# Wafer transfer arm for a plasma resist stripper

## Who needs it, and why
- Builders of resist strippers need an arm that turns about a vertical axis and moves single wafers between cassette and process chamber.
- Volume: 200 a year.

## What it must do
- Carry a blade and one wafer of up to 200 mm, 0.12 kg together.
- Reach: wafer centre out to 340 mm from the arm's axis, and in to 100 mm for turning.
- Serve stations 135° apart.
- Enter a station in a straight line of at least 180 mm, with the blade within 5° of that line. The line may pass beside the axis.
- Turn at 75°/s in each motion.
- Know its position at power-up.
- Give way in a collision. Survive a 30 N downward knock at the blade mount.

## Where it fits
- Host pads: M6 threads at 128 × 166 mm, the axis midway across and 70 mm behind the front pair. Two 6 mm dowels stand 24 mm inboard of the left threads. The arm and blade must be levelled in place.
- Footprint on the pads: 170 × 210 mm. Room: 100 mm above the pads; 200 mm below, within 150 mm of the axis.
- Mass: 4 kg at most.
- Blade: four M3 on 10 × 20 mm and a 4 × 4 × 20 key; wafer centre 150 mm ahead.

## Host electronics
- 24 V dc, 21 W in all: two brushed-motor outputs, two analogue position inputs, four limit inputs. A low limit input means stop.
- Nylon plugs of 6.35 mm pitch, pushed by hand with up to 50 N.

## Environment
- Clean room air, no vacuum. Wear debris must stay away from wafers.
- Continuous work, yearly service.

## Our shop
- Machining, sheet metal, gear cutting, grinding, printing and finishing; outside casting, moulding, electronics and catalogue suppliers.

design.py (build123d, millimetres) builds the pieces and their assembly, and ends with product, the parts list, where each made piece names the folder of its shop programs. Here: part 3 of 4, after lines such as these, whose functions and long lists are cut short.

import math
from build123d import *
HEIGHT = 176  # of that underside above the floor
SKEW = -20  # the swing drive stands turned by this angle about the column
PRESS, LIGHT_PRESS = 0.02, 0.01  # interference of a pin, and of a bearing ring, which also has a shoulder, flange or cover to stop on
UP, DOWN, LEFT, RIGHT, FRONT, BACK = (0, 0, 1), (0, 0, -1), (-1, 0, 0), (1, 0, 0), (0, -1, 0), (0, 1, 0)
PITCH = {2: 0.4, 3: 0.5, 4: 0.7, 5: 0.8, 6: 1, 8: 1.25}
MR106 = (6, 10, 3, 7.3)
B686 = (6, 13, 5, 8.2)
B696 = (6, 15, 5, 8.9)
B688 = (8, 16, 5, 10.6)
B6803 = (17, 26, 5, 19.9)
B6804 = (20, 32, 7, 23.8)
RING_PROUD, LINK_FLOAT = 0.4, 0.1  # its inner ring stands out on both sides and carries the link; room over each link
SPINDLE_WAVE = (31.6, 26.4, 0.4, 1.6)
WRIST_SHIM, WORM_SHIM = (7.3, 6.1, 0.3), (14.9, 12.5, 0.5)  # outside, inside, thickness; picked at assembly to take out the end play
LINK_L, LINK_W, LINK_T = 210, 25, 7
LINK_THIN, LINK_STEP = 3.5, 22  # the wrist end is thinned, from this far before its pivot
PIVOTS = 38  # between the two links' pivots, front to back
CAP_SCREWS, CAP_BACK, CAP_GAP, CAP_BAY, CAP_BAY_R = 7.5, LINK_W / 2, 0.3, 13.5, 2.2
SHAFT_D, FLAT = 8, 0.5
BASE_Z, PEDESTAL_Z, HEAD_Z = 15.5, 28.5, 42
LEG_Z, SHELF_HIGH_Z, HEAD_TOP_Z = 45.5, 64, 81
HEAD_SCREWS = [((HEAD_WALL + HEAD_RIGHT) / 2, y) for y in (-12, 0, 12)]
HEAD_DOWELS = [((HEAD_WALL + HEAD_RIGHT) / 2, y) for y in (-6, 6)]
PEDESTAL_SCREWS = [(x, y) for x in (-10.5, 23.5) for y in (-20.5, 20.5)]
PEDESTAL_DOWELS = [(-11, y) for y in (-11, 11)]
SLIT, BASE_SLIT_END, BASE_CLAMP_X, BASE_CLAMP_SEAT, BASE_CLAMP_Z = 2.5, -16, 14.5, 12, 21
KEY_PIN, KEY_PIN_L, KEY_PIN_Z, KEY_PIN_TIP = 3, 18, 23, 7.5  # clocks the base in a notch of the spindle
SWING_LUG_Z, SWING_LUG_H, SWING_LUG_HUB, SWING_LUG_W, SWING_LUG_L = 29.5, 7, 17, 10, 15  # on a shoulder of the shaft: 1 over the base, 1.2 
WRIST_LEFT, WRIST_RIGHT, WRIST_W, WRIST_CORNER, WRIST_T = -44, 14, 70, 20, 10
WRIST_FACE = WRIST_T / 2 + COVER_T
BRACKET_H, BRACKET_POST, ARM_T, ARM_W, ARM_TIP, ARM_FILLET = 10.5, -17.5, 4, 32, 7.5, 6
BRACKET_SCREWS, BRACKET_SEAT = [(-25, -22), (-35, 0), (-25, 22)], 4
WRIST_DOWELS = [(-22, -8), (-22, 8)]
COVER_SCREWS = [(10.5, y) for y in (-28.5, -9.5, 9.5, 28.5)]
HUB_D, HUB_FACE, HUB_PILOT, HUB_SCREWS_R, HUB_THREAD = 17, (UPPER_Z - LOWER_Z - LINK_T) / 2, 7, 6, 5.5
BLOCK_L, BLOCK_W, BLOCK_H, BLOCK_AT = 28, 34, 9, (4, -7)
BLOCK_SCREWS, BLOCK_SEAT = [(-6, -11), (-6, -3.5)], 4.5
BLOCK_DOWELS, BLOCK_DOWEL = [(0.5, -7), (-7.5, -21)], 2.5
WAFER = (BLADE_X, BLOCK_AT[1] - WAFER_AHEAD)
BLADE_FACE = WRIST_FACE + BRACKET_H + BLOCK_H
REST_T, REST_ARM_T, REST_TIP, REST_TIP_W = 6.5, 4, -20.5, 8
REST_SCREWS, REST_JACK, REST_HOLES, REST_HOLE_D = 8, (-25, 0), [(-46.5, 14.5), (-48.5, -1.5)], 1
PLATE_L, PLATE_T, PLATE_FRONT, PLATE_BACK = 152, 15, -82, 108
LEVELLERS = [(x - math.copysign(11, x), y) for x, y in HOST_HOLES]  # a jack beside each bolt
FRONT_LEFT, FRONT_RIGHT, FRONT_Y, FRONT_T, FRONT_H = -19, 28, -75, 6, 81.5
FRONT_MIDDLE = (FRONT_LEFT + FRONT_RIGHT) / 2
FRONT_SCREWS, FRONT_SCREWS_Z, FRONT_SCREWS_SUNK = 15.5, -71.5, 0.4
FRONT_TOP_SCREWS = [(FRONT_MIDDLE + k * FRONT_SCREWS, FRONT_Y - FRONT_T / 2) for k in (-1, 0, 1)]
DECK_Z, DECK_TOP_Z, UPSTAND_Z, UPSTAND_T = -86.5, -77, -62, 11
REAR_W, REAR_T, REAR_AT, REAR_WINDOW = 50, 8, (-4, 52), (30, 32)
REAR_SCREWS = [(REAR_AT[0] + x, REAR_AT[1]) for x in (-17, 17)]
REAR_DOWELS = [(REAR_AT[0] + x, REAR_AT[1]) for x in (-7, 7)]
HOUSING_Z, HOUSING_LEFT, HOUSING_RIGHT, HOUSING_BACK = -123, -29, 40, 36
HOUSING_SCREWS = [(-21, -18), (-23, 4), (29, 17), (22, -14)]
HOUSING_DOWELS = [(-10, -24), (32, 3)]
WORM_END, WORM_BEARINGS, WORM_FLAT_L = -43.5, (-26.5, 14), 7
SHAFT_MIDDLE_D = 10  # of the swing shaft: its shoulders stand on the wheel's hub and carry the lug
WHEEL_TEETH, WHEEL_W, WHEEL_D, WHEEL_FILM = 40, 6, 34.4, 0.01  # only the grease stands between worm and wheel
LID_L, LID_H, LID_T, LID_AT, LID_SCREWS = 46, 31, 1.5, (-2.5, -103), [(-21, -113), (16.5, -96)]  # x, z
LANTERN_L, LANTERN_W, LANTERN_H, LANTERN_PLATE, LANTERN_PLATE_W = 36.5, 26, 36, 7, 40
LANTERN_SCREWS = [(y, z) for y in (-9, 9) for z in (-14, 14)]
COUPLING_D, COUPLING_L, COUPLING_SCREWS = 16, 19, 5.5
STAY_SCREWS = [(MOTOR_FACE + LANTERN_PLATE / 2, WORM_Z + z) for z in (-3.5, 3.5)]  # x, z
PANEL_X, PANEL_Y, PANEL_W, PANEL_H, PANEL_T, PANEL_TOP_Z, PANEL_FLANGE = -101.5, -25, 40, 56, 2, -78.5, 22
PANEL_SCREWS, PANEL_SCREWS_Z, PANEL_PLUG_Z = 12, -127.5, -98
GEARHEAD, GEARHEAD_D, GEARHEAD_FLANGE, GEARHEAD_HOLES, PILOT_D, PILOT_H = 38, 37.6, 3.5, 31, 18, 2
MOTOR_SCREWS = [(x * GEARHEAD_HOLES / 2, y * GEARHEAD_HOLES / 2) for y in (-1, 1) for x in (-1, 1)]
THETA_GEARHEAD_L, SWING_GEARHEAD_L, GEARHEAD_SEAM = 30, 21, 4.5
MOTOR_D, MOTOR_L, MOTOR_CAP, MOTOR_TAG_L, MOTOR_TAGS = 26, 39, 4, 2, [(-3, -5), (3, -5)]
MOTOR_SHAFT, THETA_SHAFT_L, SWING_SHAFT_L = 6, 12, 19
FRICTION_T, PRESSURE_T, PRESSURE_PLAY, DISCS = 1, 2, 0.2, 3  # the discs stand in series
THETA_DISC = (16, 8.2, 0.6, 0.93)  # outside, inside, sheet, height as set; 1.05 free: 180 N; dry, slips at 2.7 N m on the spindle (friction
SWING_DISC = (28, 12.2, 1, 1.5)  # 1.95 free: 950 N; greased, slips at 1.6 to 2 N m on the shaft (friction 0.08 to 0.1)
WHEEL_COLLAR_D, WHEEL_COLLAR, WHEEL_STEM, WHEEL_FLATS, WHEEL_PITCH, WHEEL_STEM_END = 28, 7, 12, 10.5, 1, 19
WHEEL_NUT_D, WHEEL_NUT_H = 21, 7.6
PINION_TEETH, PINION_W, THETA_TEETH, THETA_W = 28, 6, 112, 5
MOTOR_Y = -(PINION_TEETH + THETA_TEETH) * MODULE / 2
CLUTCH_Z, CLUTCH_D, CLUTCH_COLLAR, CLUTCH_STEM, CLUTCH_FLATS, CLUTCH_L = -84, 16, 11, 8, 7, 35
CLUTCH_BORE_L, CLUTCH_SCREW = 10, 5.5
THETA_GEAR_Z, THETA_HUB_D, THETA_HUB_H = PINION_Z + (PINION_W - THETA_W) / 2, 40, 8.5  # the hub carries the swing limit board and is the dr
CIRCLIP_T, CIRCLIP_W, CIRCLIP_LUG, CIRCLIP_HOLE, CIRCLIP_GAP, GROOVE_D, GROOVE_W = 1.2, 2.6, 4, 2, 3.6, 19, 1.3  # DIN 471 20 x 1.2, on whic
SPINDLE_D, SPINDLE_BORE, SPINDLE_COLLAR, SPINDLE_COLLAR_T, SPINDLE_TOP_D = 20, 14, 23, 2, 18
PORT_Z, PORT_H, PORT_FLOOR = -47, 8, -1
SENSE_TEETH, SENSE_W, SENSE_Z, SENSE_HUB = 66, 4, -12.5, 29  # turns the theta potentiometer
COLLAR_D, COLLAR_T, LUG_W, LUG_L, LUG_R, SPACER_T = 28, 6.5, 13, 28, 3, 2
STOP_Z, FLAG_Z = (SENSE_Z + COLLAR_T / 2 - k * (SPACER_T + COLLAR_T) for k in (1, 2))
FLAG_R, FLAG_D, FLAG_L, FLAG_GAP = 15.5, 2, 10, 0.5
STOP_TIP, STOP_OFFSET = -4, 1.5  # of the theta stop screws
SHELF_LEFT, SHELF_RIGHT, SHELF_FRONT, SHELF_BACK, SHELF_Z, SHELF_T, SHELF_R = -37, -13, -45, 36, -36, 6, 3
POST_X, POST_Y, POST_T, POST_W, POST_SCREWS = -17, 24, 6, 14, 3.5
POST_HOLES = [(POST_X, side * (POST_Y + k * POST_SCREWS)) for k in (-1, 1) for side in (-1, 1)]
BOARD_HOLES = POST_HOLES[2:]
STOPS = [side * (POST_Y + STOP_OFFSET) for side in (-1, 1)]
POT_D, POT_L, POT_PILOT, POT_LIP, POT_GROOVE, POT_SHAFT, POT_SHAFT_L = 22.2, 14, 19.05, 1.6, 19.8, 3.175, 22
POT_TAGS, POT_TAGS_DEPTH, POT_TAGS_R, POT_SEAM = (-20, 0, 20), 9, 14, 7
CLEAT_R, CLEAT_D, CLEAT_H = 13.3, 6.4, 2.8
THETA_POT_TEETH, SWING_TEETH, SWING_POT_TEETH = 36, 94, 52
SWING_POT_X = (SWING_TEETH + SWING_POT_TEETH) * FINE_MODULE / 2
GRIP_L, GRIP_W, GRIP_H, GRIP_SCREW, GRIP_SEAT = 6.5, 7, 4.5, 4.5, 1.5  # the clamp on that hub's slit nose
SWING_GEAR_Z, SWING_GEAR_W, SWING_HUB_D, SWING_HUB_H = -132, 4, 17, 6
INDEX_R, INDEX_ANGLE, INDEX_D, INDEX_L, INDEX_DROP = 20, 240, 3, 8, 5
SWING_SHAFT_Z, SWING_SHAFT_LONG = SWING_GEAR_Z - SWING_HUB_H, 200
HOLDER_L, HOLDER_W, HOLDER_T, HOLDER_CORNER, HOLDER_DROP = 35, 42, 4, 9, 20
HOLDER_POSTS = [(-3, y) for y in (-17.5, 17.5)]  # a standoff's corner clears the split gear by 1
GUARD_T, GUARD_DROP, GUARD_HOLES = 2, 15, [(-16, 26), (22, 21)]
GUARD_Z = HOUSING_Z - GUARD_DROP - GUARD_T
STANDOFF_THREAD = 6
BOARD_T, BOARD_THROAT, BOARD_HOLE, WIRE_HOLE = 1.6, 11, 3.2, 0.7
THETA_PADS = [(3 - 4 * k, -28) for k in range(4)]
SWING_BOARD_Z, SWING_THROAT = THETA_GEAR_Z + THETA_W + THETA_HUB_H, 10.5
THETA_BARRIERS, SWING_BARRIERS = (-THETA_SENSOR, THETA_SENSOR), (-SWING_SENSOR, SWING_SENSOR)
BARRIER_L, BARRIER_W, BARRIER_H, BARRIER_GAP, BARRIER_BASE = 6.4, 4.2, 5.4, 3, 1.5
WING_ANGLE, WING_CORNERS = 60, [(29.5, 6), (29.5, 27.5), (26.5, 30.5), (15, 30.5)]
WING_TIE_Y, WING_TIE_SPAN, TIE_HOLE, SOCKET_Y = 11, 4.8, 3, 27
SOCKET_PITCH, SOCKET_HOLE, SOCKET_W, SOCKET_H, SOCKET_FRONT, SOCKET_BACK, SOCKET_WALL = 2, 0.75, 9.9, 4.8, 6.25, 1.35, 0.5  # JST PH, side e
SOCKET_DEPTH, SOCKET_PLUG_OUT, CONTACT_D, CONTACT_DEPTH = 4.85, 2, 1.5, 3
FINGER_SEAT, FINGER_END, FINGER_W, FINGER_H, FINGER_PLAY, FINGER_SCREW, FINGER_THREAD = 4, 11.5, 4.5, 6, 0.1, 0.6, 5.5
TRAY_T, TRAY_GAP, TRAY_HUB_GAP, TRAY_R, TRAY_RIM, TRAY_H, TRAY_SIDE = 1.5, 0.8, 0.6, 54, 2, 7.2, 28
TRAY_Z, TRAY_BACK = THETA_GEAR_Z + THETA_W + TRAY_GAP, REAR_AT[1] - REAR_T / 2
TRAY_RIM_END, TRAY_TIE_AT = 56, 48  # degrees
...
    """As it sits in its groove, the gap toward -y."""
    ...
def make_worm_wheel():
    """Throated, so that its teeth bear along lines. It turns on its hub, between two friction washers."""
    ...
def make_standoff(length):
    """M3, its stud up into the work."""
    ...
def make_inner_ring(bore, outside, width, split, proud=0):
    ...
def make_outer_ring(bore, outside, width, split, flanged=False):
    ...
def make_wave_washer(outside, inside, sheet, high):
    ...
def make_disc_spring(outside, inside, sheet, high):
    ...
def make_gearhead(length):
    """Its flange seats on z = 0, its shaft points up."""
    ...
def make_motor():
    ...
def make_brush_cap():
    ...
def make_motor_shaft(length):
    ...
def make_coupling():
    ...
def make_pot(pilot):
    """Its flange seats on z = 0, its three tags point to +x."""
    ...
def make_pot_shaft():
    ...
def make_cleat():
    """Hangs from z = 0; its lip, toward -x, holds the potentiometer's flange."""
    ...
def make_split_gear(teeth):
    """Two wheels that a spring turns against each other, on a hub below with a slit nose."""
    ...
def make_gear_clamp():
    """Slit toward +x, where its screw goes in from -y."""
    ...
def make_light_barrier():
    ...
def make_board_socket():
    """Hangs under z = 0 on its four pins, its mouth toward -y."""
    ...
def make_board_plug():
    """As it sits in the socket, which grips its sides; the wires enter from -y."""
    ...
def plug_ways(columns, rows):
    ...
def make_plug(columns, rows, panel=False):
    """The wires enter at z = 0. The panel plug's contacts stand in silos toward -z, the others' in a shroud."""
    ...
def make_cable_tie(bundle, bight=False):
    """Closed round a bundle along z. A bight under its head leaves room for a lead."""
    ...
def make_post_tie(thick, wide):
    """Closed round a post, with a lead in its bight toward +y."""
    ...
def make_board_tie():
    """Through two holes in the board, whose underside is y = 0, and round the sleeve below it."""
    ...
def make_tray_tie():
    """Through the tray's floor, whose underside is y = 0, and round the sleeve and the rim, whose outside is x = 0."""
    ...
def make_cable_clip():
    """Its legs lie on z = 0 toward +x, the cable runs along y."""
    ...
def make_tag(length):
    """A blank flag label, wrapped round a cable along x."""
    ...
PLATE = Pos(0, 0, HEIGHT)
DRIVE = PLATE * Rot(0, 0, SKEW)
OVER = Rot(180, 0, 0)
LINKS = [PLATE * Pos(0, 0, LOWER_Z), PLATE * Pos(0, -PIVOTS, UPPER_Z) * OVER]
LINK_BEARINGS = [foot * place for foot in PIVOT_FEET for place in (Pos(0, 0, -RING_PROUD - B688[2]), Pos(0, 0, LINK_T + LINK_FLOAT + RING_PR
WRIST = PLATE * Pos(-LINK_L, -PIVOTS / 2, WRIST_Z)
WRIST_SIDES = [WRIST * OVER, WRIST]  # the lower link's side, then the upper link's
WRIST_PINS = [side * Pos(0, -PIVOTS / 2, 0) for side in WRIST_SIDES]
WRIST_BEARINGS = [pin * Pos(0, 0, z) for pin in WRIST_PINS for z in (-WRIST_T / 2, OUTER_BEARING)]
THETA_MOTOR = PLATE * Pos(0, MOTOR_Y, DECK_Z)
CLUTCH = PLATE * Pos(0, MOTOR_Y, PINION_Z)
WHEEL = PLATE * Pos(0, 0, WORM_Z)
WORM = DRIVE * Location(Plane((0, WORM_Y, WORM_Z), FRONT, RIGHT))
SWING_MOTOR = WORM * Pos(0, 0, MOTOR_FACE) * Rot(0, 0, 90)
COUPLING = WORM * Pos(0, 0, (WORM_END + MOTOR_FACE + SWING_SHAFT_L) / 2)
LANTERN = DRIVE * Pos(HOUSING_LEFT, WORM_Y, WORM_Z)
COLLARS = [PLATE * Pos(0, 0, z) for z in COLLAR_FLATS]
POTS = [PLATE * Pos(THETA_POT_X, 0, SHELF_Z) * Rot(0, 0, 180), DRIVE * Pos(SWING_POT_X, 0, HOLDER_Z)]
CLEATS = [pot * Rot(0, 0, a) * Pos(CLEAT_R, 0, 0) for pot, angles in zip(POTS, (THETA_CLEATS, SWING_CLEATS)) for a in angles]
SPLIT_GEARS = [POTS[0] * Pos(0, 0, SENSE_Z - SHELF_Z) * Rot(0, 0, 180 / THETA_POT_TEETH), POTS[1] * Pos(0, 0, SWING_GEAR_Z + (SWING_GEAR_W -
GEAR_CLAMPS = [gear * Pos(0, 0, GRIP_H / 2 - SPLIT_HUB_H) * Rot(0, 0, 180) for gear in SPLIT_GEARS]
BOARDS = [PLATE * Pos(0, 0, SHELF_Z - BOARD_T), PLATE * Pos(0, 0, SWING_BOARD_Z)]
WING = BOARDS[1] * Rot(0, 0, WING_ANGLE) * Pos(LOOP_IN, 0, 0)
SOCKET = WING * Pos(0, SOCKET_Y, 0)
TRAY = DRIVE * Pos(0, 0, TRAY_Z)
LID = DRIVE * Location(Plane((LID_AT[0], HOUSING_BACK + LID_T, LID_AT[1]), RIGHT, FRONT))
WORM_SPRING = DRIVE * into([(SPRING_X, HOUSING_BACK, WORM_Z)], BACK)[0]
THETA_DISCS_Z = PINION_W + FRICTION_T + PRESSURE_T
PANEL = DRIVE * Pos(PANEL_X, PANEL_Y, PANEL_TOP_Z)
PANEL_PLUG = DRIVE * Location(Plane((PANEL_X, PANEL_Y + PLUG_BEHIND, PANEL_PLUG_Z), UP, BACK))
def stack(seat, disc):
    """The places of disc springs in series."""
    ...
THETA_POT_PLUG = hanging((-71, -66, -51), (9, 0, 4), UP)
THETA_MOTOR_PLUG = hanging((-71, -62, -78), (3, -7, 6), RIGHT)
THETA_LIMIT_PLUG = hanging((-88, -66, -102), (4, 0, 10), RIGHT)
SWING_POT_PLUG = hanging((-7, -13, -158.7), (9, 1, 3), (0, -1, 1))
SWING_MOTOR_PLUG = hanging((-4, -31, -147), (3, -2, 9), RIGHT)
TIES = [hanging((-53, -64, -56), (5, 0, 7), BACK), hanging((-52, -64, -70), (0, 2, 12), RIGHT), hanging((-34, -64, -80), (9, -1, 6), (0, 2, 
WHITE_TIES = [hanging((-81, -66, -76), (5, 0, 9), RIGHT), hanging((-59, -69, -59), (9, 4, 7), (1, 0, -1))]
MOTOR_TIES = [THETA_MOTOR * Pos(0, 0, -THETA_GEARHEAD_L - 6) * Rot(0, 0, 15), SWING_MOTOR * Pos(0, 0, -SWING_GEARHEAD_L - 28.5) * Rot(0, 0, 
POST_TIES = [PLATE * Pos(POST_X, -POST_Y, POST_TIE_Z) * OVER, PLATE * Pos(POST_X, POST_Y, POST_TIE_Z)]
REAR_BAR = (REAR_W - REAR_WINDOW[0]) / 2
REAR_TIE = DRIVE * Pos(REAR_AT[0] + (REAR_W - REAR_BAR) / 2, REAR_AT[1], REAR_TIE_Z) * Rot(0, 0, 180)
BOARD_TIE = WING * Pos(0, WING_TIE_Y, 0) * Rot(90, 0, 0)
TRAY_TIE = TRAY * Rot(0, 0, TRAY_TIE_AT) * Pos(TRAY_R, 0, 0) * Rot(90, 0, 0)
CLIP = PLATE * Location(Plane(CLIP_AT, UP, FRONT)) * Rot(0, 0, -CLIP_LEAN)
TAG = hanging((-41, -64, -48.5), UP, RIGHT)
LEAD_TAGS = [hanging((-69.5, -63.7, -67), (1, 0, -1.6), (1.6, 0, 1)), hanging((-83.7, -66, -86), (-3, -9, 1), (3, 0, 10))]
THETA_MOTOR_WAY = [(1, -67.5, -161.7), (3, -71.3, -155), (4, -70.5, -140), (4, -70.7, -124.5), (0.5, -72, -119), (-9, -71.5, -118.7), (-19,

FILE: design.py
THETA_POT_WAY = [(-47, -4, -46), (-56, -25, -49), (-61, -46, -56), (-62, -56, -68), (-56, -60, -80), (-45, -61, -84), (-33, -61, -79), (-27, -59, -68), (-30.5, -58, -57.5), (-40.5, -58.5, -53), (-50.5, -62, -57.5), (-54, -65, -68), (-50.5, -65, -80), (-40, -65, -85), (-28, -65, -80), (-23, -64, -67), (-26, -64, -54), (-37, -64, -48.5), (-45, -64, -48.5), (-56, -65, -48.5)]
THETA_LIMIT_WAY = [(-3, -29, -45), (-3.5, -34, -49), (-5, -39.5, -44), (-7.5, -38.5, -34), (-14, -34, -23), (-17, -32.6, -14), (-17, -32.8, -8), (-17, -37.5, -2.5), (-20, -43, -5), (-28, -43, -17), (-41, -42, -26), (-47, -45, -36), (-49, -51, -49), (-51, -60, -66), (-46, -64, -77), (-37, -64, -77), (-31, -64, -68), (-31, -65, -58), (-39, -65, -54), (-54, -64, -54), (-66, -63, -65), (-78, -66, -72), (-83, -66, -83)]
SWING_MOTOR_WAY = [(-120, 53, -107), (-115, 46.5, -110), (-105.5, 46.4, -111.7), (-97, 41.5, -112.6), (-84, 29, -116), (-59, 19, -116), (-44, 15, -117), (-33, 18, -125), (-26, 30, -128), (-19, 38, -136), (-13, 33, -146), (-13, 12, -147), (-9, -6, -147), (4, -14, -146), (12, -22, -143), (11.5, -31, -136), (3, -33.5, -134.5)]
SWING_POT_WAY = [(53, -19.3, -151), (47.5, -23.5, -134), (41, -29.5, -120), (35.5, -33.7, -110), (29, -34.7, -105.2), (23.5, -34.7, -102.5), (18, -34.7, -100.3), (8, -34.5, -101.5), (1.5, -34.4, -110), (2.5, -34.6, -121), (8, -35, -131), (12, -34, -142), (13, -25, -152), (5, -14, -155)]
SWING_LIMIT_WAY = [(30.7, 38.1, -32), (26, 38.5, -24), (17, 40.5, -23), (3, 44, -27), (-9, 43, -28), (-15.5, 38, -26), (-17, 34.2, -20), (-17, 32.6, -13), (-17.3, 32.7, -7.5), (-22, 32, -2.5), (-30, 25, -3), (-36, -5, -4), (-40, -19, -3), (-48, -20, -8), (-53, -20, -22), (-50, -21, -32), (-45, -22, -39), (-50, -20, -52), (-66, 0, -64), (-84, 24, -70), (-90, 41, -85), (-93, 36, -97)]
WIRE_PITCH, SLEEVE_PAST, RISE_R = 1.3, 2.5, 12  # of the swing limit lead: its wires, its sleeve beyond each tie, and its bend up out of the tray
PAIR, CORES, QUAD = ["#e0613c", "#2b3c8c"], ["red", "white", "black"], ["#1f8a55", "#a3262c", "black", "white"]
SOCKET_WAYS = (0, 2, 1, 3)  # the panel plug's way for each of the swing board's socket pins, from pin 4 to pin 1: LIMIT2, 0 V, 5 V, LIMIT1


def terminals(place, points, way):
    """Where a lead's wires end, and the way that they leave."""
    return [(place * Pos(point)).position for point in points], (place * Pos(way)).position - place.position


def contacts(plug, columns, rows, wires):
    return terminals(plug, level(plug_ways(columns, rows)[:wires], -PLUG_SOCKET), UP)


def lead(start, way, end, colours, d=WIRE_D, sheath=False):
    """Wires twisted together along a way; they fan out to their terminals at both ends."""
    (firsts, out), (lasts, back) = start, end
    first, last = (sum(points, Vector()) / len(points) for points in (firsts, lasts))
    path = Edge.make_spline([first, *[PLATE.position + Vector(point) for point in way], last + back * PLUG_SOCKET, last], tangents=[out, -back], scale=False)
    steps, lay = round(4 * path.length / TWIST), d / 2 / math.sin(math.pi / len(colours))
    pace, side, middle, wires = path.length / steps, out.cross(Vector(1, 2, 3)), [], [[] for _ in colours]
    ease = lambda gone: (1 + math.cos(math.pi * min(max(gone / FAN, 0), 1))) / 2
    for k in range(steps + 1):
        at, along = path @ (k / steps), path % (k / steps)
        side = (side - along * side.dot(along)).normalized()
        near, far = ease(k * pace), ease((steps - k) * pace - PLUG_SOCKET)
        middle += [at] * (near + far == 0)
        for n, wire in enumerate(wires):
            x, y = polar(lay, 90 * k * (not sheath) + 360 * n / len(wires))
            wire.append(at + (side * x + along.cross(side) * y) * (1 - near - far) + (firsts[n] - first) * near + (lasts[n] - last) * far)
    jacket = [cable(middle, SHEATH_D, "#6f7074 plastic"), cable(middle[-3:], SLEEVE_D, "black plastic")]
    return [cable(wire, d, colour + " plastic") for wire, colour in zip(wires, colours)] + jacket * sheath


def cable(points, d, finish):
    ways = [(points[min(k + 1, len(points) - 1)] - points[max(k - 1, 0)]).normalized() for k in range(len(points))]
    return {"d": d, "finish": finish, "through": [["frame", [round(v, 2) for v in at], [round(v, 2) for v in way]] for at, way in zip(points, ways)]}

def loop_way():
    """The sleeve's way, as (body, point, heading): from the board's tie round the drum, through its bend, and back along the tray's rim."""
    floor, held = (HEIGHT + z for z in (TRAY_Z + TRAY_T + LOOP_D / 2, SWING_BOARD_Z - LOOP_D / 2))
    on_circle = lambda body, radius, angle, turn, z=floor, centre=(0, 0): (body, Vector(*polar(radius, angle, centre), z), Vector(*polar(1, angle + 90 * turn), 0))
    tie, bend = TRAY_TIE_AT + SKEW, polar((LOOP_IN + LOOP_OUT) / 2, LOOP_AT)
    return [
        *[("head", (WING * Pos(0, WING_TIE_Y + side * SLEEVE_PAST, -LOOP_D / 2)).position, Vector(way_of(WING, FRONT))) for side in (1, -1)],
        on_circle("head", LOOP_IN, WING_ANGLE, -1, (floor + held) / 2),
        on_circle("head", LOOP_IN, (WING_ANGLE + LOOP_AT) / 2, -1),
        *[on_circle("frame", (LOOP_OUT - LOOP_IN) / 2, LOOP_AT + 180 + 45 * k, 1, centre=bend) for k in range(5)],
        *[on_circle("frame", LOOP_OUT, angle, 1) for angle in ((LOOP_AT + tie) / 2, tie, tie + math.degrees(SLEEVE_PAST / LOOP_OUT))],
    ]


def swing_limit_lead():
    """A finished lead with a plug at each end: sleeved where it moves, and twisted from the rear plate's tie on."""
    square = [(x * WIRE_PITCH / 2, y * WIRE_PITCH / 2) for x, y in ((1, -1), (-1, -1), (-1, 1), (1, 1))]
    bight = REAR_TIE * Pos(0, (REAR_T + POST_BIGHT[1]) / 2, -2 * TIE_W)
    ends, back = contacts(PANEL_PLUG, 3, 2, 4)
    wires, sleeve = lead(terminals(bight, level(square, 0), UP), SWING_LIMIT_WAY, ([ends[k] for k in SOCKET_WAYS], back), [QUAD[k] for k in SOCKET_WAYS]), loop_way()
    way = [*sleeve, ("frame", Vector(bight.position.X, bight.position.Y, sleeve[-1][1].Z + RISE_R + 2), Vector(UP))]
    point = lambda body, at, along: [body, [round(v, 2) for v in at], [round(v, 2) for v in along]]
    side = Vector(way_of(bight, RIGHT))
    for body, at, along in way[::-1]:
        side = (side - along * side.dot(along)).normalized() if along.Z else Vector(UP)
        for wire, (x, y) in zip(wires, square):
            wire["through"].insert(0, point(body, at + side * x + along.cross(side) * y, along))
    for wire, x in zip(wires, SOCKET_PINS):
        wire["through"][:0] = [point("head", (SOCKET * Pos(x, y - SOCKET_FRONT - SOCKET_PLUG_OUT, -SOCKET_H / 2)).position, way[0][2]) for y in (CONTACT_DEPTH, 0)]
    return [*wires, {"d": LOOP_D, "finish": "black silicone", "through": [point(*place) for place in sleeve]}]


def harness():
    motors = [terminals(unit, level(MOTOR_TAGS, -length - MOTOR_L - MOTOR_CAP - MOTOR_TAG_L), FRONT) for unit, length in ((THETA_MOTOR, THETA_GEARHEAD_L), (SWING_MOTOR, SWING_GEARHEAD_L))]
    pots = [terminals(pot, level([polar(POT_TAGS_R, a) for a in POT_TAGS], -POT_TAGS_DEPTH), RIGHT) for pot in POTS]
    return [
        *lead(motors[0], THETA_MOTOR_WAY, contacts(THETA_MOTOR_PLUG, 2, 1, 2), PAIR, PAIR_D),
        *lead(pots[0], THETA_POT_WAY, contacts(THETA_POT_PLUG, 3, 2, 3), CORES, CORE_D, sheath=True),
        *lead(terminals(BOARDS[0], level(THETA_PADS, 0), DOWN), THETA_LIMIT_WAY, contacts(THETA_LIMIT_PLUG, 2, 2, 4), QUAD),
        *lead(motors[1], SWING_MOTOR_WAY, contacts(SWING_MOTOR_PLUG, 2, 1, 2), PAIR, PAIR_D),
        *lead(pots[1], SWING_POT_WAY, contacts(SWING_POT_PLUG, 3, 1, 3), CORES, CORE_D, sheath=True),
        *swing_limit_lead(),
    ]


# ---------------------------------------------------------------- lists for the product


def copies(piece, *numbers):
    return [f"{piece}-{n}" for n in numbers]


def rings(bearing, *numbers):
    return copies(bearing + " inner ring", *numbers) + copies(bearing + " outer ring", *numbers)


def made(material, finish, *pieces):
    return {piece: {"folder": piece.lower().replace(" ", "_"), "material": material, "finish": finish} for piece in pieces}


def standard(name, *pieces):
    return {piece: {"bought": name, "finish": "stainless steel"} for piece in pieces}


def bearing(piece, name, **more):
    return {f"{piece} {ring} ring": {"bought": name, "finish": "stainless steel", **more} for ring in ("inner", "outer")}


def unit(name, material, finish, grams, **more):
    return {"bought": name, "material": material, "finish": finish, "grams": grams, **more}


def thread(d, start, end, male=False, pitch=None):
    return {"male": male, "d": d, "pitch": pitch or PITCH[d], "from": start, "to": end}


def gearmotor(axis, name, grams):
    return {
        f"{axis} gearhead": unit(name, "steel and aluminium", "black paint", grams),
        f"{axis} motor": unit(name, "steel", "#26361f paint", 95),
        f"{axis} motor brush cap": unit(name, "PBT", "#8c2824 plastic", 5),
        f"{axis} motor shaft": unit(name, "stainless steel", "stainless steel", 6),
    }


def put(names, way=None, travel=None, **more):
    names = [names] if isinstance(names, str) else names
    return {"put": names, **({"from": list(way), "travel": travel} if way else {}), **more}


def group(name, way, travel, *steps, **more):
    """Built aside, then put in as one."""
    return [{"group": name, "steps": flat(steps)}, put("@" + name, way, travel, **more)]


def flat(steps):
    return [step for item in steps for step in (item if isinstance(item, list) else [item])]


def way_of(place, way):
    return [round(v, 4) for v in (place * Pos(way)).position - place.position]


# A straight stroke: swing runs from one of these angles to the other, and theta holds the wafer's centre on a line this far beside the column.
# That is 200 mm, over which the blade stays within 4.2 degrees of the line; 150 mm, on a line 6 further out, within 2.3
STROKE, STROKE_LINE, STROKE_STEPS = (-24.3, 33), 189, 6


def on_line(heading, step):
    """Theta and swing at that step of a stroke toward a station."""
    swing = STROKE[0] + (STROKE[1] - STROKE[0]) * step / STROKE_STEPS
    x, y = polar(LINK_L, 180 + swing, (WAFER[0], WAFER[1] - PIVOTS / 2))
    skew = math.acos(STROKE_LINE / math.hypot(x, y)) - math.atan2(-y, -x)
    return {"theta": round(heading + math.degrees(skew), 1), "swing": round(swing, 1)}


def visit(heading, seconds):
    """Turns to a station, goes straight in and comes straight out."""
    steps = [*range(1, STROKE_STEPS + 1), *range(STROKE_STEPS - 1, -1, -1)]
    return [{"move": on_line(heading, 0), "seconds": seconds}, *[{"move": on_line(heading, step), "seconds": 0.16, "steady": True} for step in steps]]


if __name__ == "__main__":
    link, cap, cover, post, collar, wrist_pin = make_link(), make_link_cap(), make_wrist_cover(), make_post(), make_lug_collar(), make_wrist_pin()
    motor, brush_cap, gear_clamp, pot_shaft, cleat, barrier = make_motor(), make_brush_cap(), make_gear_clamp(), make_pot_shaft(), make_cleat(), make_light_barrier()
    link_inner, link_outer = make_inner_ring(*B688, proud=RING_PROUD), make_outer_ring(*B688, flanged=True)
    wrist_inner, wrist_outer, wrist_shim = make_inner_ring(*MR106), make_outer_ring(*MR106), make_washer(*WRIST_SHIM)
    spacer, theta_disc, swing_disc = make_washer(COLLAR_D, SPINDLE_D + 0.1, SPACER_T), make_disc_spring(*THETA_DISC), make_disc_spring(*SWING_DISC)
    theta_friction, swing_friction = make_washer(CLUTCH_D, CLUTCH_STEM + 0.1, FRICTION_T), make_washer(WHEEL_COLLAR_D, WHEEL_STEM + 0.1, FRICTION_T)
    motor_tie, post_tie, lead_tie, lead_tag = make_cable_tie(MOTOR_D, bight=True), make_post_tie(POST_T, POST_W), make_cable_tie(4), make_tag(LEAD_TAG_L)
    m3x8, m3x10, m3x12, m3x20, m3x25, m3x30, m3x40 = (make_cap_screw(3, length) for length in (8, 10, 12, 20, 25, 30, 40))
    m4x12, m4x16, m4x20, m4x25 = (make_cap_screw(4, length) for length in (12, 16, 20, 25))
    m2x5, m2x6 = make_cap_screw(2, 5), make_cap_screw(2, 6)
    pan2x6, pan2x8, pan3x6, pan3x8, pan3x10 = (make_pan_screw(*size) for size in ((2, 6), (2, 8), (3, 6), (3, 8), (3, 10)))
    flat2x5, flat3x12, flat4x16 = make_flat_screw(2, 5), make_flat_screw(3, 12), make_flat_screw(4, 16)
    set3x5, set3x20, set4x6, set4x8, set6x12 = (make_set_screw(*size) for size in ((3, 5), (3, 20), (4, 6), (4, 8), (6, 12)))
    block_dowel, pin3x12, pin3x24, pin4x16, nut3 = make_dowel(BLOCK_DOWEL, 2 * ARM_T), make_dowel(3, 12), make_dowel(3, 24), make_dowel(4, 16), make_nut(3, 5.5, 2.4)
    tie, short_standoff, long_standoff = make_cable_tie(TIE_BUNDLE), make_standoff(GUARD_DROP), make_standoff(HOLDER_DROP)
    on_shaft, on_spindle, on_motor = SHAFT_D / 2 - FLAT, SPINDLE_D / 2 - FLAT, MOTOR_SHAFT / 2 - FLAT  # where set screws bear
    assembly = Compound(children=[
        PLATE * make_mounting_plate(),  # Mounting plate-1
        *[PLATE * at * set6x12 for at in into(level(LEVELLERS, 12), DOWN)],  # Levelling screw
        PLATE * Pos(FRONT_MIDDLE, FRONT_Y, 0) * make_front_plate(),  # Front plate-1
        *[PLATE * at * m3x20 for at in into(level(FRONT_TOP_SCREWS, PLATE_T - 3.5), DOWN)],  # Front plate screw
        *[PLATE * at * flat4x16 for at in into([(FRONT_MIDDLE + x, FRONT_Y - FRONT_T + FRONT_SCREWS_SUNK, FRONT_SCREWS_Z) for x in (-FRONT_SCREWS, FRONT_SCREWS)], BACK)],  # Deck screw
        DRIVE * Pos(*REAR_AT, 0) * make_rear_plate(),  # Rear plate-1
        *[DRIVE * at * m4x20 for at in into(level(REAR_SCREWS, PLATE_T - 4.5), DOWN) + into(level(REAR_SCREWS, DECK_Z), UP)],  # Rear plate screw
        *[DRIVE * Pos(x, y, z - 8) * pin4x16 for z in (0, DECK_TOP_Z) for x, y in REAR_DOWELS],  # Rear plate dowel
        PLATE * Pos(0, 0, DECK_Z) * make_deck(),  # Deck-1
        DRIVE * Pos(0, 0, HOUSING_Z) * make_worm_housing(),  # Worm housing-1
        *[DRIVE * at * m4x12 for at in into(level(HOUSING_SCREWS, DECK_TOP_Z - 4.5), DOWN)],  # Housing screw
        *[DRIVE * Pos(x, y, DECK_Z - 8) * pin4x16 for x, y in HOUSING_DOWELS],  # Housing dowel
        LID * make_service_cover(),  # Service cover-1
        *[DRIVE * at * pan3x6 for at in into([(x, HOUSING_BACK + LID_T, z) for x, z in LID_SCREWS], FRONT)],  # Service cover screw
        LANTERN * make_coupling_housing(),  # Coupling housing-1
        *[LANTERN * at * m3x40 for at in into([(3.5 - LANTERN_L, y, z) for y, z in LANTERN_SCREWS], RIGHT)],  # Coupling housing screw
        DRIVE * Pos(0, PANEL_Y + PANEL_T, 0) * make_bracket_stay(),  # Bracket stay-1
        *[DRIVE * at * m3x30 for at in into([(x, PANEL_Y + PANEL_T, z) for x, z in STAY_SCREWS], BACK)],  # Stay screw
        PANEL * make_connector_bracket(),  # Connector bracket-1
        *[DRIVE * at * m3x8 for at in into([(PANEL_X + x, PANEL_Y, PANEL_SCREWS_Z) for x in (-PANEL_SCREWS, PANEL_SCREWS)], BACK)],  # Connector bracket screw
        PLATE * Pos(0, 0, SHELF_Z) * make_shelf(),  # Shelf-1
        *[PLATE * Pos(POST_X, y, 0) * Rot(0, 0, a) * post for y, a in ((-POST_Y, 180), (POST_Y, 0))],  # Post
        *[PLATE * at * m3x20 for at in into(level(POST_HOLES, PLATE_T - 3.5), DOWN)],  # Post screw
        *[PLATE * at * m3x8 for at in into(level(POST_HOLES[:2], SHELF_Z + 3.5), UP)],  # Shelf screw
        *[PLATE * at * set3x20 for at in into([(STOP_TIP - 20, y, STOP_Z) for y in STOPS], RIGHT)],  # Stop screw
        *[PLATE * at * nut3 for at in into([(POST_X - POST_T / 2, y, STOP_Z) for y in STOPS], RIGHT)],  # Stop nut

        THETA_MOTOR * make_gearhead(THETA_GEARHEAD_L),  # Theta gearhead-1
        THETA_MOTOR * Pos(0, 0, -THETA_GEARHEAD_L) * motor,  # Theta motor-1
        THETA_MOTOR * Pos(0, 0, -THETA_GEARHEAD_L - MOTOR_L) * brush_cap,  # Theta motor brush cap-1
        THETA_MOTOR * make_motor_shaft(THETA_SHAFT_L),  # Theta motor shaft-1
        *[unit * at * pan3x10 for unit in (THETA_MOTOR, SWING_MOTOR) for at in into(level(MOTOR_SCREWS, -GEARHEAD_FLANGE), UP)],  # Gearhead screw
        PLATE * Pos(0, MOTOR_Y, CLUTCH_Z) * make_clutch_hub(),  # Clutch hub-1
        PLATE * into([(0, MOTOR_Y - on_motor - 5, CLUTCH_Z + CLUTCH_SCREW)], BACK)[0] * set3x5,  # Clutch set screw-1
        *[CLUTCH * Pos(0, 0, z) * theta_friction for z in (-FRICTION_T, PINION_W)],  # Theta friction washer
        CLUTCH * Rot(0, 0, 180 / PINION_TEETH) * make_pinion(),  # Pinion-1
        CLUTCH * Pos(0, 0, PINION_W + FRICTION_T) * make_theta_pressure_plate(),  # Theta pressure plate-1
        *[at * theta_disc for at in stack(CLUTCH * Pos(0, 0, THETA_DISCS_Z), THETA_DISC)],  # Theta disc spring
        CLUTCH * Pos(0, 0, THETA_DISCS_Z + DISCS * THETA_DISC[3]) * make_nut(CLUTCH_STEM, 13, 6.8, 2.4),  # Clutch nut-1
        PLATE * make_spindle(),  # Spindle-1
        PLATE * Pos(0, 0, SEAL_Z) * make_washer(SPINDLE_BORE + PRESS, SHAFT_MIDDLE_D + WHEEL_FILM, SEAL_T),  # Spindle seal-1
        PLATE * make_inner_ring(*B6804),  # Upper spindle bearing inner ring-1
        PLATE * make_outer_ring(*B6804),  # Upper spindle bearing outer ring-1
        PLATE * Pos(0, 0, B6804[2]) * make_wave_washer(*SPINDLE_WAVE),  # Spindle wave washer-1
        PLATE * Pos(0, 0, DECK_TOP_Z - B6803[2]) * make_inner_ring(*B6803),  # Lower spindle bearing inner ring-1
        PLATE * Pos(0, 0, DECK_TOP_Z - B6803[2]) * make_outer_ring(*B6803),  # Lower spindle bearing outer ring-1
        PLATE * Pos(0, 0, THETA_GEAR_Z) * make_theta_gear(),  # Theta gear-1
        PLATE * Pos(0, 0, THETA_GEAR_Z - CIRCLIP_T) * make_circlip(),  # Theta gear circlip-1
        PLATE * into([(-on_spindle - 10, 0, THETA_FLAT)], RIGHT)[0] * make_set_screw(4, 10),  # Theta gear set screw-1
        PLATE * Pos(0, 0, SENSE_Z) * make_theta_feedback_gear(),  # Theta feedback gear-1
        PLATE * into([(on_spindle + 5, 0, SENSE_FLAT)], LEFT)[0] * set3x5,  # Feedback gear set screw-1
        *[at * collar for at in COLLARS],  # Lug collar
        *[at * Pos(0, 0, COLLAR_T / 2) * spacer for at in COLLARS],  # Collar spacer
        *[at * into([(0, on_spindle + 6, 0)], FRONT)[0] * set4x6 for at in COLLARS],  # Collar set screw
        BOARDS[0] * Pos(FLAG_R, 0, BOARD_T + BARRIER_BASE + FLAG_GAP) * make_dowel(FLAG_D, FLAG_L),  # Flag pin-1
        PLATE * Pos(0, 0, BASE_Z) * make_pedestal_base(),  # Pedestal base-1
        PLATE * into([(BASE_CLAMP_X, BASE_CLAMP_SEAT, BASE_CLAMP_Z)], FRONT)[0] * make_cap_screw(5, 25),  # Base clamp screw-1
        PLATE * into([(0, KEY_PIN_TIP, KEY_PIN_Z)], FRONT)[0] * make_dowel(KEY_PIN, KEY_PIN_L),  # Key pin-1
        *[PLATE * Pos(x, y, PEDESTAL_Z - 6) * pin3x12 for x, y in PEDESTAL_DOWELS],  # Pedestal dowel
        PLATE * Pos(0, 0, PEDESTAL_Z) * make_pedestal(),  # Pedestal-1
        *[PLATE * at * m4x16 for at in into(level(PEDESTAL_SCREWS, HEAD_Z - 4.5), DOWN)],  # Pedestal screw
        PLATE * Pos(0, 0, HEAD_Z) * make_head(),  # Head-1
        *[PLATE * at * m3x25 for at in into(level(HEAD_SCREWS, SHELF_HIGH_Z - 3.5), DOWN)],  # Head screw
        *[PLATE * Pos(x, y, HEAD_Z - 6) * pin3x12 for x, y in HEAD_DOWELS],  # Head dowel

        SWING_MOTOR * make_gearhead(SWING_GEARHEAD_L),  # Swing gearhead-1
        SWING_MOTOR * Pos(0, 0, -SWING_GEARHEAD_L) * motor,  # Swing motor-1
        SWING_MOTOR * Pos(0, 0, -SWING_GEARHEAD_L - MOTOR_L) * brush_cap,  # Swing motor brush cap-1
        SWING_MOTOR * make_motor_shaft(SWING_SHAFT_L),  # Swing motor shaft-1
        COUPLING * make_coupling(),  # Coupling-1
        *[COUPLING * at * set3x5 for at in into([(on_motor + 5, 0, z) for z in (COUPLING_SCREWS, -COUPLING_SCREWS)], LEFT)],  # Coupling set screw
        WORM * make_worm(),  # Worm-1
        WORM * Pos(0, 0, WORM_BEARINGS[0]) * make_inner_ring(*B696),  # Near worm bearing inner ring-1
        WORM * Pos(0, 0, WORM_BEARINGS[0]) * make_outer_ring(*B696),  # Near worm bearing outer ring-1
        WORM * Pos(0, 0, WORM_BEARINGS[1]) * make_inner_ring(*B686),  # Worm bearing inner ring-1
        WORM * Pos(0, 0, WORM_BEARINGS[1]) * make_outer_ring(*B686),  # Worm bearing outer ring-1
        WORM_SPRING * make_worm_spring(),  # Worm spring-1
        WORM * Pos(0, 0, WORM_BEARINGS[0] - WORM_SHIM[2]) * make_washer(*WORM_SHIM),  # Worm shim-1
        WHEEL * make_wheel_hub(),  # Wheel hub-1
        WHEEL * into([(0, on_shaft + 8, WHEEL_SCREW)], FRONT)[0] * set4x8,  # Wheel hub set screw-1
        *[WHEEL * Pos(0, 0, z) * swing_friction for z in (WHEEL_SEAT, WHEEL_W / 2)],  # Swing friction washer
        WHEEL * Rot(0, 0, SKEW) * make_worm_wheel(),  # Worm wheel-1
        WHEEL * Pos(0, 0, WHEEL_W / 2 + FRICTION_T) * make_swing_pressure_plate(),  # Swing pressure plate-1
        *[at * swing_disc for at in stack(WHEEL * Pos(0, 0, WHEEL_THREAD), SWING_DISC)],  # Swing disc spring
        WHEEL * Pos(0, 0, WHEEL_THREAD + DISCS * SWING_DISC[3]) * make_slotted_nut(),  # Wheel nut-1
        PLATE * Pos(0, 0, SWING_SHAFT_Z) * make_swing_shaft(),  # Swing shaft-1
        PLATE * Pos(0, 0, HOUSING_Z) * make_inner_ring(*B688),  # Foot bearing inner ring-1
        PLATE * Pos(0, 0, HOUSING_Z) * make_outer_ring(*B688),  # Foot bearing outer ring-1
        PLATE * Pos(0, 0, SWING_GEAR_Z) * make_swing_gear(),  # Swing gear-1
        PLATE * into([(0, -on_shaft - 5, SWING_GEAR_Z - SWING_HUB_H / 2)], BACK)[0] * set3x5,  # Swing gear set screw-1
        PLATE * Pos(*polar(INDEX_R, INDEX_ANGLE), SWING_GEAR_Z - INDEX_DROP) * make_dowel(INDEX_D, INDEX_L),  # Index pin-1
        PLATE * Pos(0, 0, SWING_LUG_Z) * make_swing_lug(),  # Swing lug-1
        PLATE * into([(-on_shaft - 5, 0, SWING_LUG_Z + SWING_LUG_H / 2)], RIGHT)[0] * make_set_screw(4, 5),  # Swing lug set screw-1
        PLATE * Pos(0, 0, PORT_Z) * make_swing_flag(),  # Swing flag-1
        PLATE * into([(FINGER_END, 0, PORT_Z + FINGER_SCREW)], LEFT)[0] * make_cap_screw(2, 12),  # Swing flag screw-1

        POTS[0] * make_pot(POT_LIP),  # Potentiometer-1
        POTS[0] * pot_shaft,  # Potentiometer shaft-1
        POTS[1] * make_pot(HOLDER_T),  # Three-turn potentiometer-1
        POTS[1] * pot_shaft,  # Three-turn potentiometer shaft-1
        *[at * cleat for at in CLEATS],  # Potentiometer cleat
        *[at * Pos(0, 0, -CLEAT_H) * OVER * m2x6 for at in CLEATS],  # Cleat screw

        SPLIT_GEARS[0] * make_split_gear(THETA_POT_TEETH),  # Theta split gear-1
        SPLIT_GEARS[1] * make_split_gear(SWING_POT_TEETH),  # Swing split gear-1
        *[at * gear_clamp for at in GEAR_CLAMPS],  # Gear clamp
        *[at * into([(GRIP_SCREW, -GRIP_SEAT, 0)], BACK)[0] * m2x5 for at in GEAR_CLAMPS],  # Gear clamp screw
        POTS[1] * make_pot_holder(),  # Potentiometer holder-1
        *[DRIVE * Pos(SWING_POT_X + x, y, HOUSING_Z) * long_standoff for x, y in HOLDER_POSTS],  # Holder standoff
        *[POTS[1] * at * pan3x8 for at in into(level(HOLDER_POSTS, 0), UP)],  # Holder screw
        *[PLATE * Pos(x, y, HOUSING_Z) * short_standoff for x, y in GUARD_HOLES],  # Guard standoff
        PLATE * Pos(0, 0, GUARD_Z) * make_gear_guard(),  # Gear guard-1
        *[PLATE * at * pan3x6 for at in into(level(GUARD_HOLES, GUARD_Z), UP)],  # Guard screw
        BOARDS[0] * make_theta_limit_board(),  # Theta limit board-1
        BOARDS[1] * make_swing_limit_board(),  # Swing limit board-1
        *[at * Rot(0, 0, a) * Pos(FLAG_R, 0, BOARD_T) * barrier for at, angles in zip(BOARDS, (THETA_BARRIERS, SWING_BARRIERS)) for a in angles],  # Light barrier
        *[BOARDS[0] * at * m3x12 for at in into(level(BOARD_HOLES, 0), UP)],  # Theta board screw
        *[BOARDS[1] * at * pan2x6 for at in into(level(SWING_BOARD_SCREWS, BOARD_T), DOWN)],  # Swing board screw
        SOCKET * make_board_socket(),  # Swing board socket-1
        SOCKET * make_board_plug(),  # Swing board plug-1
        TRAY * make_lead_tray(),  # Lead tray-1
        *[DRIVE * at * flat3x12 for at in into([(x, TRAY_BACK + REAR_T - TRAY_SCREWS_SUNK, TRAY_SCREWS_Z) for x in TRAY_SCREWS], FRONT)],  # Tray screw

        *[at * link for at in LINKS],  # Link
        *[at * cap for at in LINKS],  # Link cap
        *[side * at * m4x25 for side in LINKS for at in into([(x, CAP_BACK, 0) for x in (-CAP_SCREWS, CAP_SCREWS)], FRONT)],  # Cap screw
        *[side * into([(0, -on_shaft - 8, 0)], BACK)[0] * set4x8 for side in LINKS],  # Link set screw
        LINKS[1] * make_guide_shaft(),  # Guide shaft-1
        *[at * link_inner for at in LINK_BEARINGS],  # Link bearing inner ring
        *[at * link_outer for at in LINK_BEARINGS],  # Link bearing outer ring

        WRIST * make_wrist_body(),  # Wrist body-1
        *[side * Pos(0, 0, WRIST_T / 2) * cover for side in WRIST_SIDES],  # Wrist cover
        *[side * Pos(x, y, WRIST_FACE) * flat2x5 for side in WRIST_SIDES for x, y in COVER_SCREWS],  # Cover screw
        *[at * wrist_pin for at in WRIST_PINS],  # Wrist pin
        *[at * Pos(x, y, HUB_FACE + LINK_THIN) * pan2x8 for at in WRIST_PINS for x, y in HUB_SCREWS],  # Hub screw
        *[at * Pos(0, 0, OUTER_SHOULDER) * wrist_shim for at in WRIST_PINS],  # Wrist shim
        *[at * wrist_inner for at in WRIST_BEARINGS],  # Wrist bearing inner ring
        *[at * wrist_outer for at in WRIST_BEARINGS],  # Wrist bearing outer ring
        WRIST_SIDES[0] * Pos(0, 0, WRIST_FACE) * make_lower_bracket(),  # Lower bracket-1
        WRIST_SIDES[1] * Pos(0, 0, WRIST_FACE) * make_upper_bracket(),  # Upper bracket-1
        *[side * Pos(x, y, WRIST_FACE + BRACKET_H - BRACKET_SEAT) * m3x12 for side in WRIST_SIDES for x, y in BRACKET_SCREWS],  # Bracket screw
        *[WRIST * Pos(x, y, -12) * pin3x24 for x, y in WRIST_DOWELS],  # Wrist dowel
        WRIST * Pos(0, 0, BLADE_FACE - BLOCK_H) * make_blade_block(),  # Blade block-1
        *[WRIST * Pos(x, y, BLADE_FACE - BLOCK_SEAT) * m3x8 for x, y in BLOCK_SCREWS],  # Block screw
        *[WRIST * Pos(x, y, OUTER_BEARING) * block_dowel for x, y in BLOCK_DOWELS],  # Block dowel
        WRIST * make_blade_rest(),  # Blade rest-1
        *[WRIST * at * m3x10 for at in into([(WRIST_LEFT - REST_T + 3.5, y, 0) for y in (-REST_SCREWS, REST_SCREWS)], RIGHT)],  # Rest screw
        WRIST * Pos(*REST_JACK, BLADE_FACE - BLOCK_H + 8) * make_set_screw(3, 8),  # Jack screw-1

        PANEL_PLUG * make_plug(3, 2, panel=True),  # Swing limit plug-1
        THETA_POT_PLUG * make_plug(3, 2),  # Theta potentiometer plug-1
        THETA_LIMIT_PLUG * make_plug(2, 2),  # Theta limit plug-1
        SWING_POT_PLUG * make_plug(3, 1),  # Swing potentiometer plug-1
        *[at * make_plug(2, 1) for at in (THETA_MOTOR_PLUG, SWING_MOTOR_PLUG)],  # Motor plug
        *[at * tie for at in TIES],  # Cable tie
        *[at * lead_tie for at in WHITE_TIES],  # Lead tie
        *[at * motor_tie for at in MOTOR_TIES],  # Motor tie
        *[at * post_tie for at in POST_TIES],  # Post tie
        REAR_TIE * make_post_tie(REAR_BAR, REAR_T),  # Rear tie-1
        BOARD_TIE * make_board_tie(),  # Board tie-1
        TRAY_TIE * make_tray_tie(),  # Tray tie-1
        CLIP * make_cable_clip(),  # Cable clip-1
        CLIP * Pos(CLIP_SCREW, 0, 2 * CLIP_T + CLIP_GAP) * make_washer(9, 4.3, 0.8),  # Clip washer-1
        CLIP * Pos(CLIP_SCREW, 0, 2 * CLIP_T + CLIP_GAP + 0.8) * make_cap_screw(4, 10),  # Clip screw-1
        TAG * make_tag(TAG_L),  # Tag-1
        *[at * lead_tag for at in LEAD_TAGS],  # Lead tag
    ])

    alloy, stainless, bronze, nylon = "aluminium 6061-T6", "stainless steel 303", "phosphor bronze", "#efe8cf plastic"
    along, against, across, toward = (way_of(DRIVE, way) for way in (RIGHT, LEFT, BACK, FRONT))  # in the swing drive's frame
    where = lambda place: [round(v, 4) for v in place.position]
    pot_name = "servo potentiometer size 09, conductive plastic, 10k, 340 degrees"
    three_turn_name = "servo potentiometer size 09, hybrid track, 10k, three turns"  # the shaft's 153 degrees each way turn it 277 of its 540
    standoff_threads = lambda length: [thread(3, [0, 0, 0.75], [0, 0, STANDOFF_THREAD], male=True), thread(3, [0, 0, -length], [0, 0, STANDOFF_THREAD - length])]
    board_group = lambda axis, way, travel, barriers, *more: group(f"{axis} board", way, travel, put(f"{axis} limit board-1"), put(copies("Light barrier", *barriers), UP, 10), *more)
    split_gear = lambda axis, n: [*group(f"{axis} split gear", UP, 20, put(f"{axis} split gear-1"), put(f"Gear clamp-{n}", DOWN, 8)), put(f"Gear clamp screw-{n}", way_of(GEAR_CLAMPS[n - 1], FRONT), 7)]
    motor_parts = lambda axis: [f"{axis} {part}-1" for part in ("gearhead", "motor", "motor brush cap", "motor shaft")]
    product = {
        "name": "Wafer handling theta arm",
        "yearly": 200,
        "part_of": "plasma resist stripper",
        "stands": False,
        "mounted": ["Mounting plate-1"],
        "pieces": {
            **made(alloy, "aluminium", "Mounting plate", "Front plate", "Rear plate", "Deck", "Worm housing", "Coupling housing", "Bracket stay", "Shelf", "Potentiometer holder", "Lead tray", "Pedestal base", "Pedestal", "Head"),
            **made(alloy, "black anodised", "Lug collar", "Swing lug", "Swing flag", "Link", "Link cap", "Wrist body", "Lower bracket", "Upper bracket", "Blade block", "Blade rest"),
            "Post": {"folder": "post", "material": alloy, "finish": "aluminium", "threads": [thread(3, [-POST_T / 2, STOP_OFFSET, STOP_Z], [POST_T / 2, STOP_OFFSET, STOP_Z])]},
            **made("aluminium 5052-H32", "aluminium", "Connector bracket", "Wrist cover", "Service cover"),
            **made("stainless steel 304", "stainless steel", "Gear guard", "Theta pressure plate", "Swing pressure plate", "Worm spring"),
            **made(stainless, "stainless steel", "Spindle", "Swing shaft", "Guide shaft", "Wrist pin"),
            **made("stainless steel 420", "stainless steel", "Worm"),
            "Clutch hub": {"folder": "clutch_hub", "material": stainless, "finish": "stainless steel", "threads": [thread(CLUTCH_STEM, [0, 0, CLUTCH_L], [0, 0, CLUTCH_THREAD], male=True)]},
            "Wheel hub": {"folder": "wheel_hub", "material": stainless, "finish": "stainless steel", "threads": [thread(WHEEL_STEM, [0, 0, WHEEL_STEM_END], [0, 0, WHEEL_THREAD], male=True, pitch=WHEEL_PITCH)]},
            **made("aluminium 7075-T6", "aluminium", "Theta gear", "Theta feedback gear", "Swing gear"),
            **made(bronze, "bronze", "Pinion"),
            "Worm wheel": unit("throated worm wheel module 0.8, 40 teeth, for a right-hand worm of 10 with one start, bore 12", bronze, "bronze", 37),
            **made("FR4", "green plastic", "Theta limit board", "Swing limit board"),
            **gearmotor("Theta", "DC gear motor 26 mm, 24 V 6 W, 100:1, 50 rpm, 0.35 N m, peak 0.7", 70),
            **gearmotor("Swing", "DC gear motor 26 mm, 24 V 11 W, 5:1, 1000 rpm, 0.06 N m, peak 0.08", 55),
            **bearing("Upper spindle bearing", "BEARING 6804"),
            **bearing("Lower spindle bearing", "BEARING 6803"),
            **bearing("Foot bearing", "BEARING 688"),
            **bearing("Worm bearing", "BEARING 686"),
            **bearing("Near worm bearing", "BEARING 696"),
            **bearing("Wrist bearing", "ball bearing MR106ZZ, 6 x 10 x 3", material="stainless steel 440C", grams=0.4),
            **bearing("Link bearing", "flanged ball bearing F688ZZ, 8 x 16 x 5, inner ring extended to 5.8", material="stainless steel 440C", grams=2),
            **standard("ISO4762 M2x5", "Gear clamp screw"),
            **standard("ISO4762 M2x6", "Cleat screw"),
            **standard("ISO4762 M2x12", "Swing flag screw"),
            **standard("ISO4762 M3x8", "Connector bracket screw", "Shelf screw", "Block screw"),
            **standard("ISO4762 M3x10", "Rest screw"),
            **standard("ISO4762 M3x12", "Bracket screw", "Theta board screw"),
            **standard("ISO4762 M3x20", "Front plate screw", "Post screw"),
            **standard("ISO4762 M3x25", "Head screw"),
            **standard("ISO4762 M3x30", "Stay screw"),
            **standard("ISO4762 M3x40", "Coupling housing screw"),
            **standard("ISO4762 M4x10", "Clip screw"),
            **standard("ISO4762 M4x12", "Housing screw"),
            **standard("ISO4762 M4x16", "Pedestal screw"),
            **standard("ISO4762 M4x20", "Rear plate screw"),
            **standard("ISO4762 M4x25", "Cap screw"),
            **standard("ISO4762 M5x25", "Base clamp screw"),
            **standard("ISO10642 M2x5", "Cover screw"),
            **standard("ISO10642 M3x12", "Tray screw"),
            **standard("ISO10642 M4x16", "Deck screw"),
            **standard("ISO7045 M2x6", "Swing board screw"),
            **standard("ISO7045 M2x8", "Hub screw"),
            **standard("ISO7045 M3x6", "Service cover screw", "Guard screw"),
            **standard("ISO7045 M3x8", "Holder screw"),
            **standard("ISO7045 M3x10", "Gearhead screw"),
            # Set screws that turn with a shaft, the hub screws and the flag's screw go in with a medium thread-locker
            **standard("ISO4026 M3x5", "Clutch set screw", "Feedback gear set screw", "Coupling set screw", "Swing gear set screw"),
            **standard("ISO4026 M3x8", "Jack screw"),
            **standard("ISO4026 M3x20", "Stop screw"),
            **standard("ISO4026 M4x5", "Swing lug set screw"),
            **standard("ISO4026 M4x6", "Collar set screw"),
            **standard("ISO4026 M4x8", "Link set screw", "Wheel hub set screw"),
            **standard("ISO4026 M4x10", "Theta gear set screw"),
            **standard("ISO4026 M6x12", "Levelling screw"),
            **standard("ISO2338 2x10", "Flag pin"),
            **standard("ISO2338 2.5x8", "Block dowel"),
            **standard("ISO2338 3x8", "Index pin"),
            **standard("ISO2338 3x12", "Head dowel", "Pedestal dowel"),
            **standard("ISO2338 3x18", "Key pin"),
            **standard("ISO2338 3x24", "Wrist dowel"),
            **standard("ISO2338 4x16", "Rear plate dowel", "Housing dowel"),
            **standard("ISO4032 M3", "Stop nut"),
            **standard("ISO7040 M8", "Clutch nut"),
            **standard("ISO7089 M4", "Clip washer"),
            "Theta disc spring": unit("disc spring DIN 2093 B, 16 x 8.2 x 0.6, set to 180 N", "spring steel 51CrV4", "blackened steel", 0.7, flexible=True),
            "Swing disc spring": unit("disc spring DIN 2093, 28 x 12.2 x 1, set to 950 N", "spring steel 51CrV4", "blackened steel", 3.9),
            "Theta gear circlip": unit("shaft circlip DIN 471 20 x 1.2, groove 19 x 1.3", "spring steel", "blackened spring steel", 1.3),
            "Wheel nut": unit("self-locking slotted nut GUK M12 x 1", "steel", "zinc steel", 10, threads=[thread(WHEEL_STEM, [0, 0, 0], [0, 0, WHEEL_NUT_H], pitch=WHEEL_PITCH)]),
            "Theta friction washer": unit("friction washer 16 x 8.1 x 1", "phenolic laminate", "brown plastic", 0.2),
            "Swing friction washer": unit("friction washer 28 x 12.1 x 1", "phenolic laminate", "brown plastic", 0.7),
            "Spindle seal": unit("lip ring 10 x 14 x 3, for a shaft of 10", "nitrile rubber", "black plastic", 0.3),
            "Spindle wave washer": unit("wave spring washer for bearing 6201, 31.6 x 26.4 x 0.4, 50 N", "spring steel", "steel", 0.74, flexible=True),
            "Collar spacer": unit("support ring DIN 988, 20 x 28 x 2", "stainless steel", "stainless steel", 4.7),
            "Wrist shim": unit("inner ring spacer 6.1 x 7.3 x 0.3", "stainless steel", "stainless steel", 0.03),
            "Worm shim": unit("outer ring spacer 12.5 x 14.9 x 0.5", "stainless steel", "stainless steel", 0.2),
            "Coupling": unit("slit beam coupling 16 x 19, bores 6 and 6, 0.5 N m", "aluminium", "aluminium", 8, threads=[thread(3, [COUPLING_D / 2, 0, z], [MOTOR_SHAFT / 2, 0, z]) for z in (-COUPLING_SCREWS, COUPLING_SCREWS)]),
            "Potentiometer": unit(pot_name, "aluminium and plastic", "dark grey paint", 14),
            "Potentiometer shaft": unit(pot_name, "stainless steel", "stainless steel", 2),
            "Three-turn potentiometer": unit(three_turn_name, "aluminium and plastic", "dark grey paint", 18),
            "Three-turn potentiometer shaft": unit(three_turn_name, "stainless steel", "stainless steel", 2),
            "Potentiometer cleat": unit("servo mounting cleat for M2", "stainless steel", "stainless steel", 0.5),
            "Theta split gear": unit("anti-backlash gear module 0.5, 36 teeth, bore 3.175", "stainless steel", "stainless steel", 8),
            "Swing split gear": unit("anti-backlash gear module 0.5, 52 teeth, bore 3.175", "stainless steel", "stainless steel", 15),
            "Gear clamp": unit("split hub clamp, bore 4.8", "steel", "blackened steel", 1.4, threads=[thread(2, [GRIP_SCREW, 0.2, 0], [GRIP_SCREW, GRIP_W / 2, 0])]),
            "Guard standoff": unit("hexagon spacer M3 x 15, male and female, nickel-plated", "brass", "nickel", 3.34, threads=standoff_threads(GUARD_DROP)),
            "Holder standoff": unit("hexagon spacer M3 x 20, male and female, nickel-plated", "brass", "nickel", 4.45, threads=standoff_threads(HOLDER_DROP)),
            "Light barrier": unit("slotted light barrier, 3 mm gap, lamp 20 mA, transistor output", "PC", "black plastic", 0.2),
            "Swing board socket": unit("board socket JST S4B-PH-K-S, 2 mm pitch, 4 ways, side entry", "pa66", nylon, 0.3),
            "Swing board plug": unit("keyed cable plug JST PHR-4, 2 mm pitch, 4 ways, with crimp contacts", "pa66", nylon, 0.3),
            "Swing limit plug": unit("nylon panel plug, 6.35 mm pitch, 2 x 3 ways, with crimp contacts", "pa66", nylon, 6),
            "Theta potentiometer plug": unit("nylon cable plug, 6.35 mm pitch, 2 x 3 ways, with crimp contacts", "pa66", nylon, 6),
            "Theta limit plug": unit("nylon cable plug, 6.35 mm pitch, 2 x 2 ways, with crimp contacts", "pa66", nylon, 5),
            "Swing potentiometer plug": unit("nylon cable plug, 6.35 mm pitch, 3 ways, with crimp contacts", "pa66", nylon, 4),
            "Motor plug": unit("nylon cable plug, 6.35 mm pitch, 2 ways, with crimp contacts", "pa66", nylon, 3),
            "Cable tie": unit("miniature cable tie 2.5 x 100, black nylon", "pa66", "black plastic", 0.3),
            "Lead tie": unit("miniature cable tie 2.5 x 100, natural nylon", "pa66", nylon, 0.3),
            "Motor tie": unit("miniature cable tie 2.5 x 160, black nylon", "pa66", "black plastic", 0.5, flexible=True),
            **{f"{place} tie": unit("miniature cable tie 2.5 x 100, black nylon", "pa66", "black plastic", 0.3, flexible=True) for place in ("Post", "Rear", "Board", "Tray")},
            "Cable clip": unit("nylon P-clip 4 mm, 10 wide, M4, black", "pa6", "black plastic", 0.55, flexible=True),
            "Tag": unit("flag label for cables", "PET", "white plastic", 0.1, flexible=True),
            "Lead tag": unit("short flag label for cables", "PET", "white plastic", 0.07, flexible=True),
        },
        "bodies": {
            "frame": [],
            "head": [
                "Spindle-1", "Spindle seal-1", "Upper spindle bearing inner ring-1", "Lower spindle bearing inner ring-1", "Theta gear-1", "Theta gear circlip-1", "Theta gear set screw-1", "Theta feedback gear-1", "Feedback gear set screw-1",
                *copies("Lug collar", 1, 2), *copies("Collar spacer", 1, 2), *copies("Collar set screw", 1, 2), "Flag pin-1",
                "Swing limit board-1", *copies("Light barrier", 3, 4), *copies("Swing board screw", 1, 2, 3), "Swing board socket-1", "Swing board plug-1", "Board tie-1",
                "Pedestal base-1", "Base clamp screw-1", "Key pin-1", *copies("Pedestal dowel", 1, 2),
                "Pedestal-1", *copies("Pedestal screw", 1, 2, 3, 4), "Head-1", *copies("Head screw", 1, 2, 3), *copies("Head dowel", 1, 2), *copies("Link bearing outer ring", 1, 2, 3, 4),
            ],
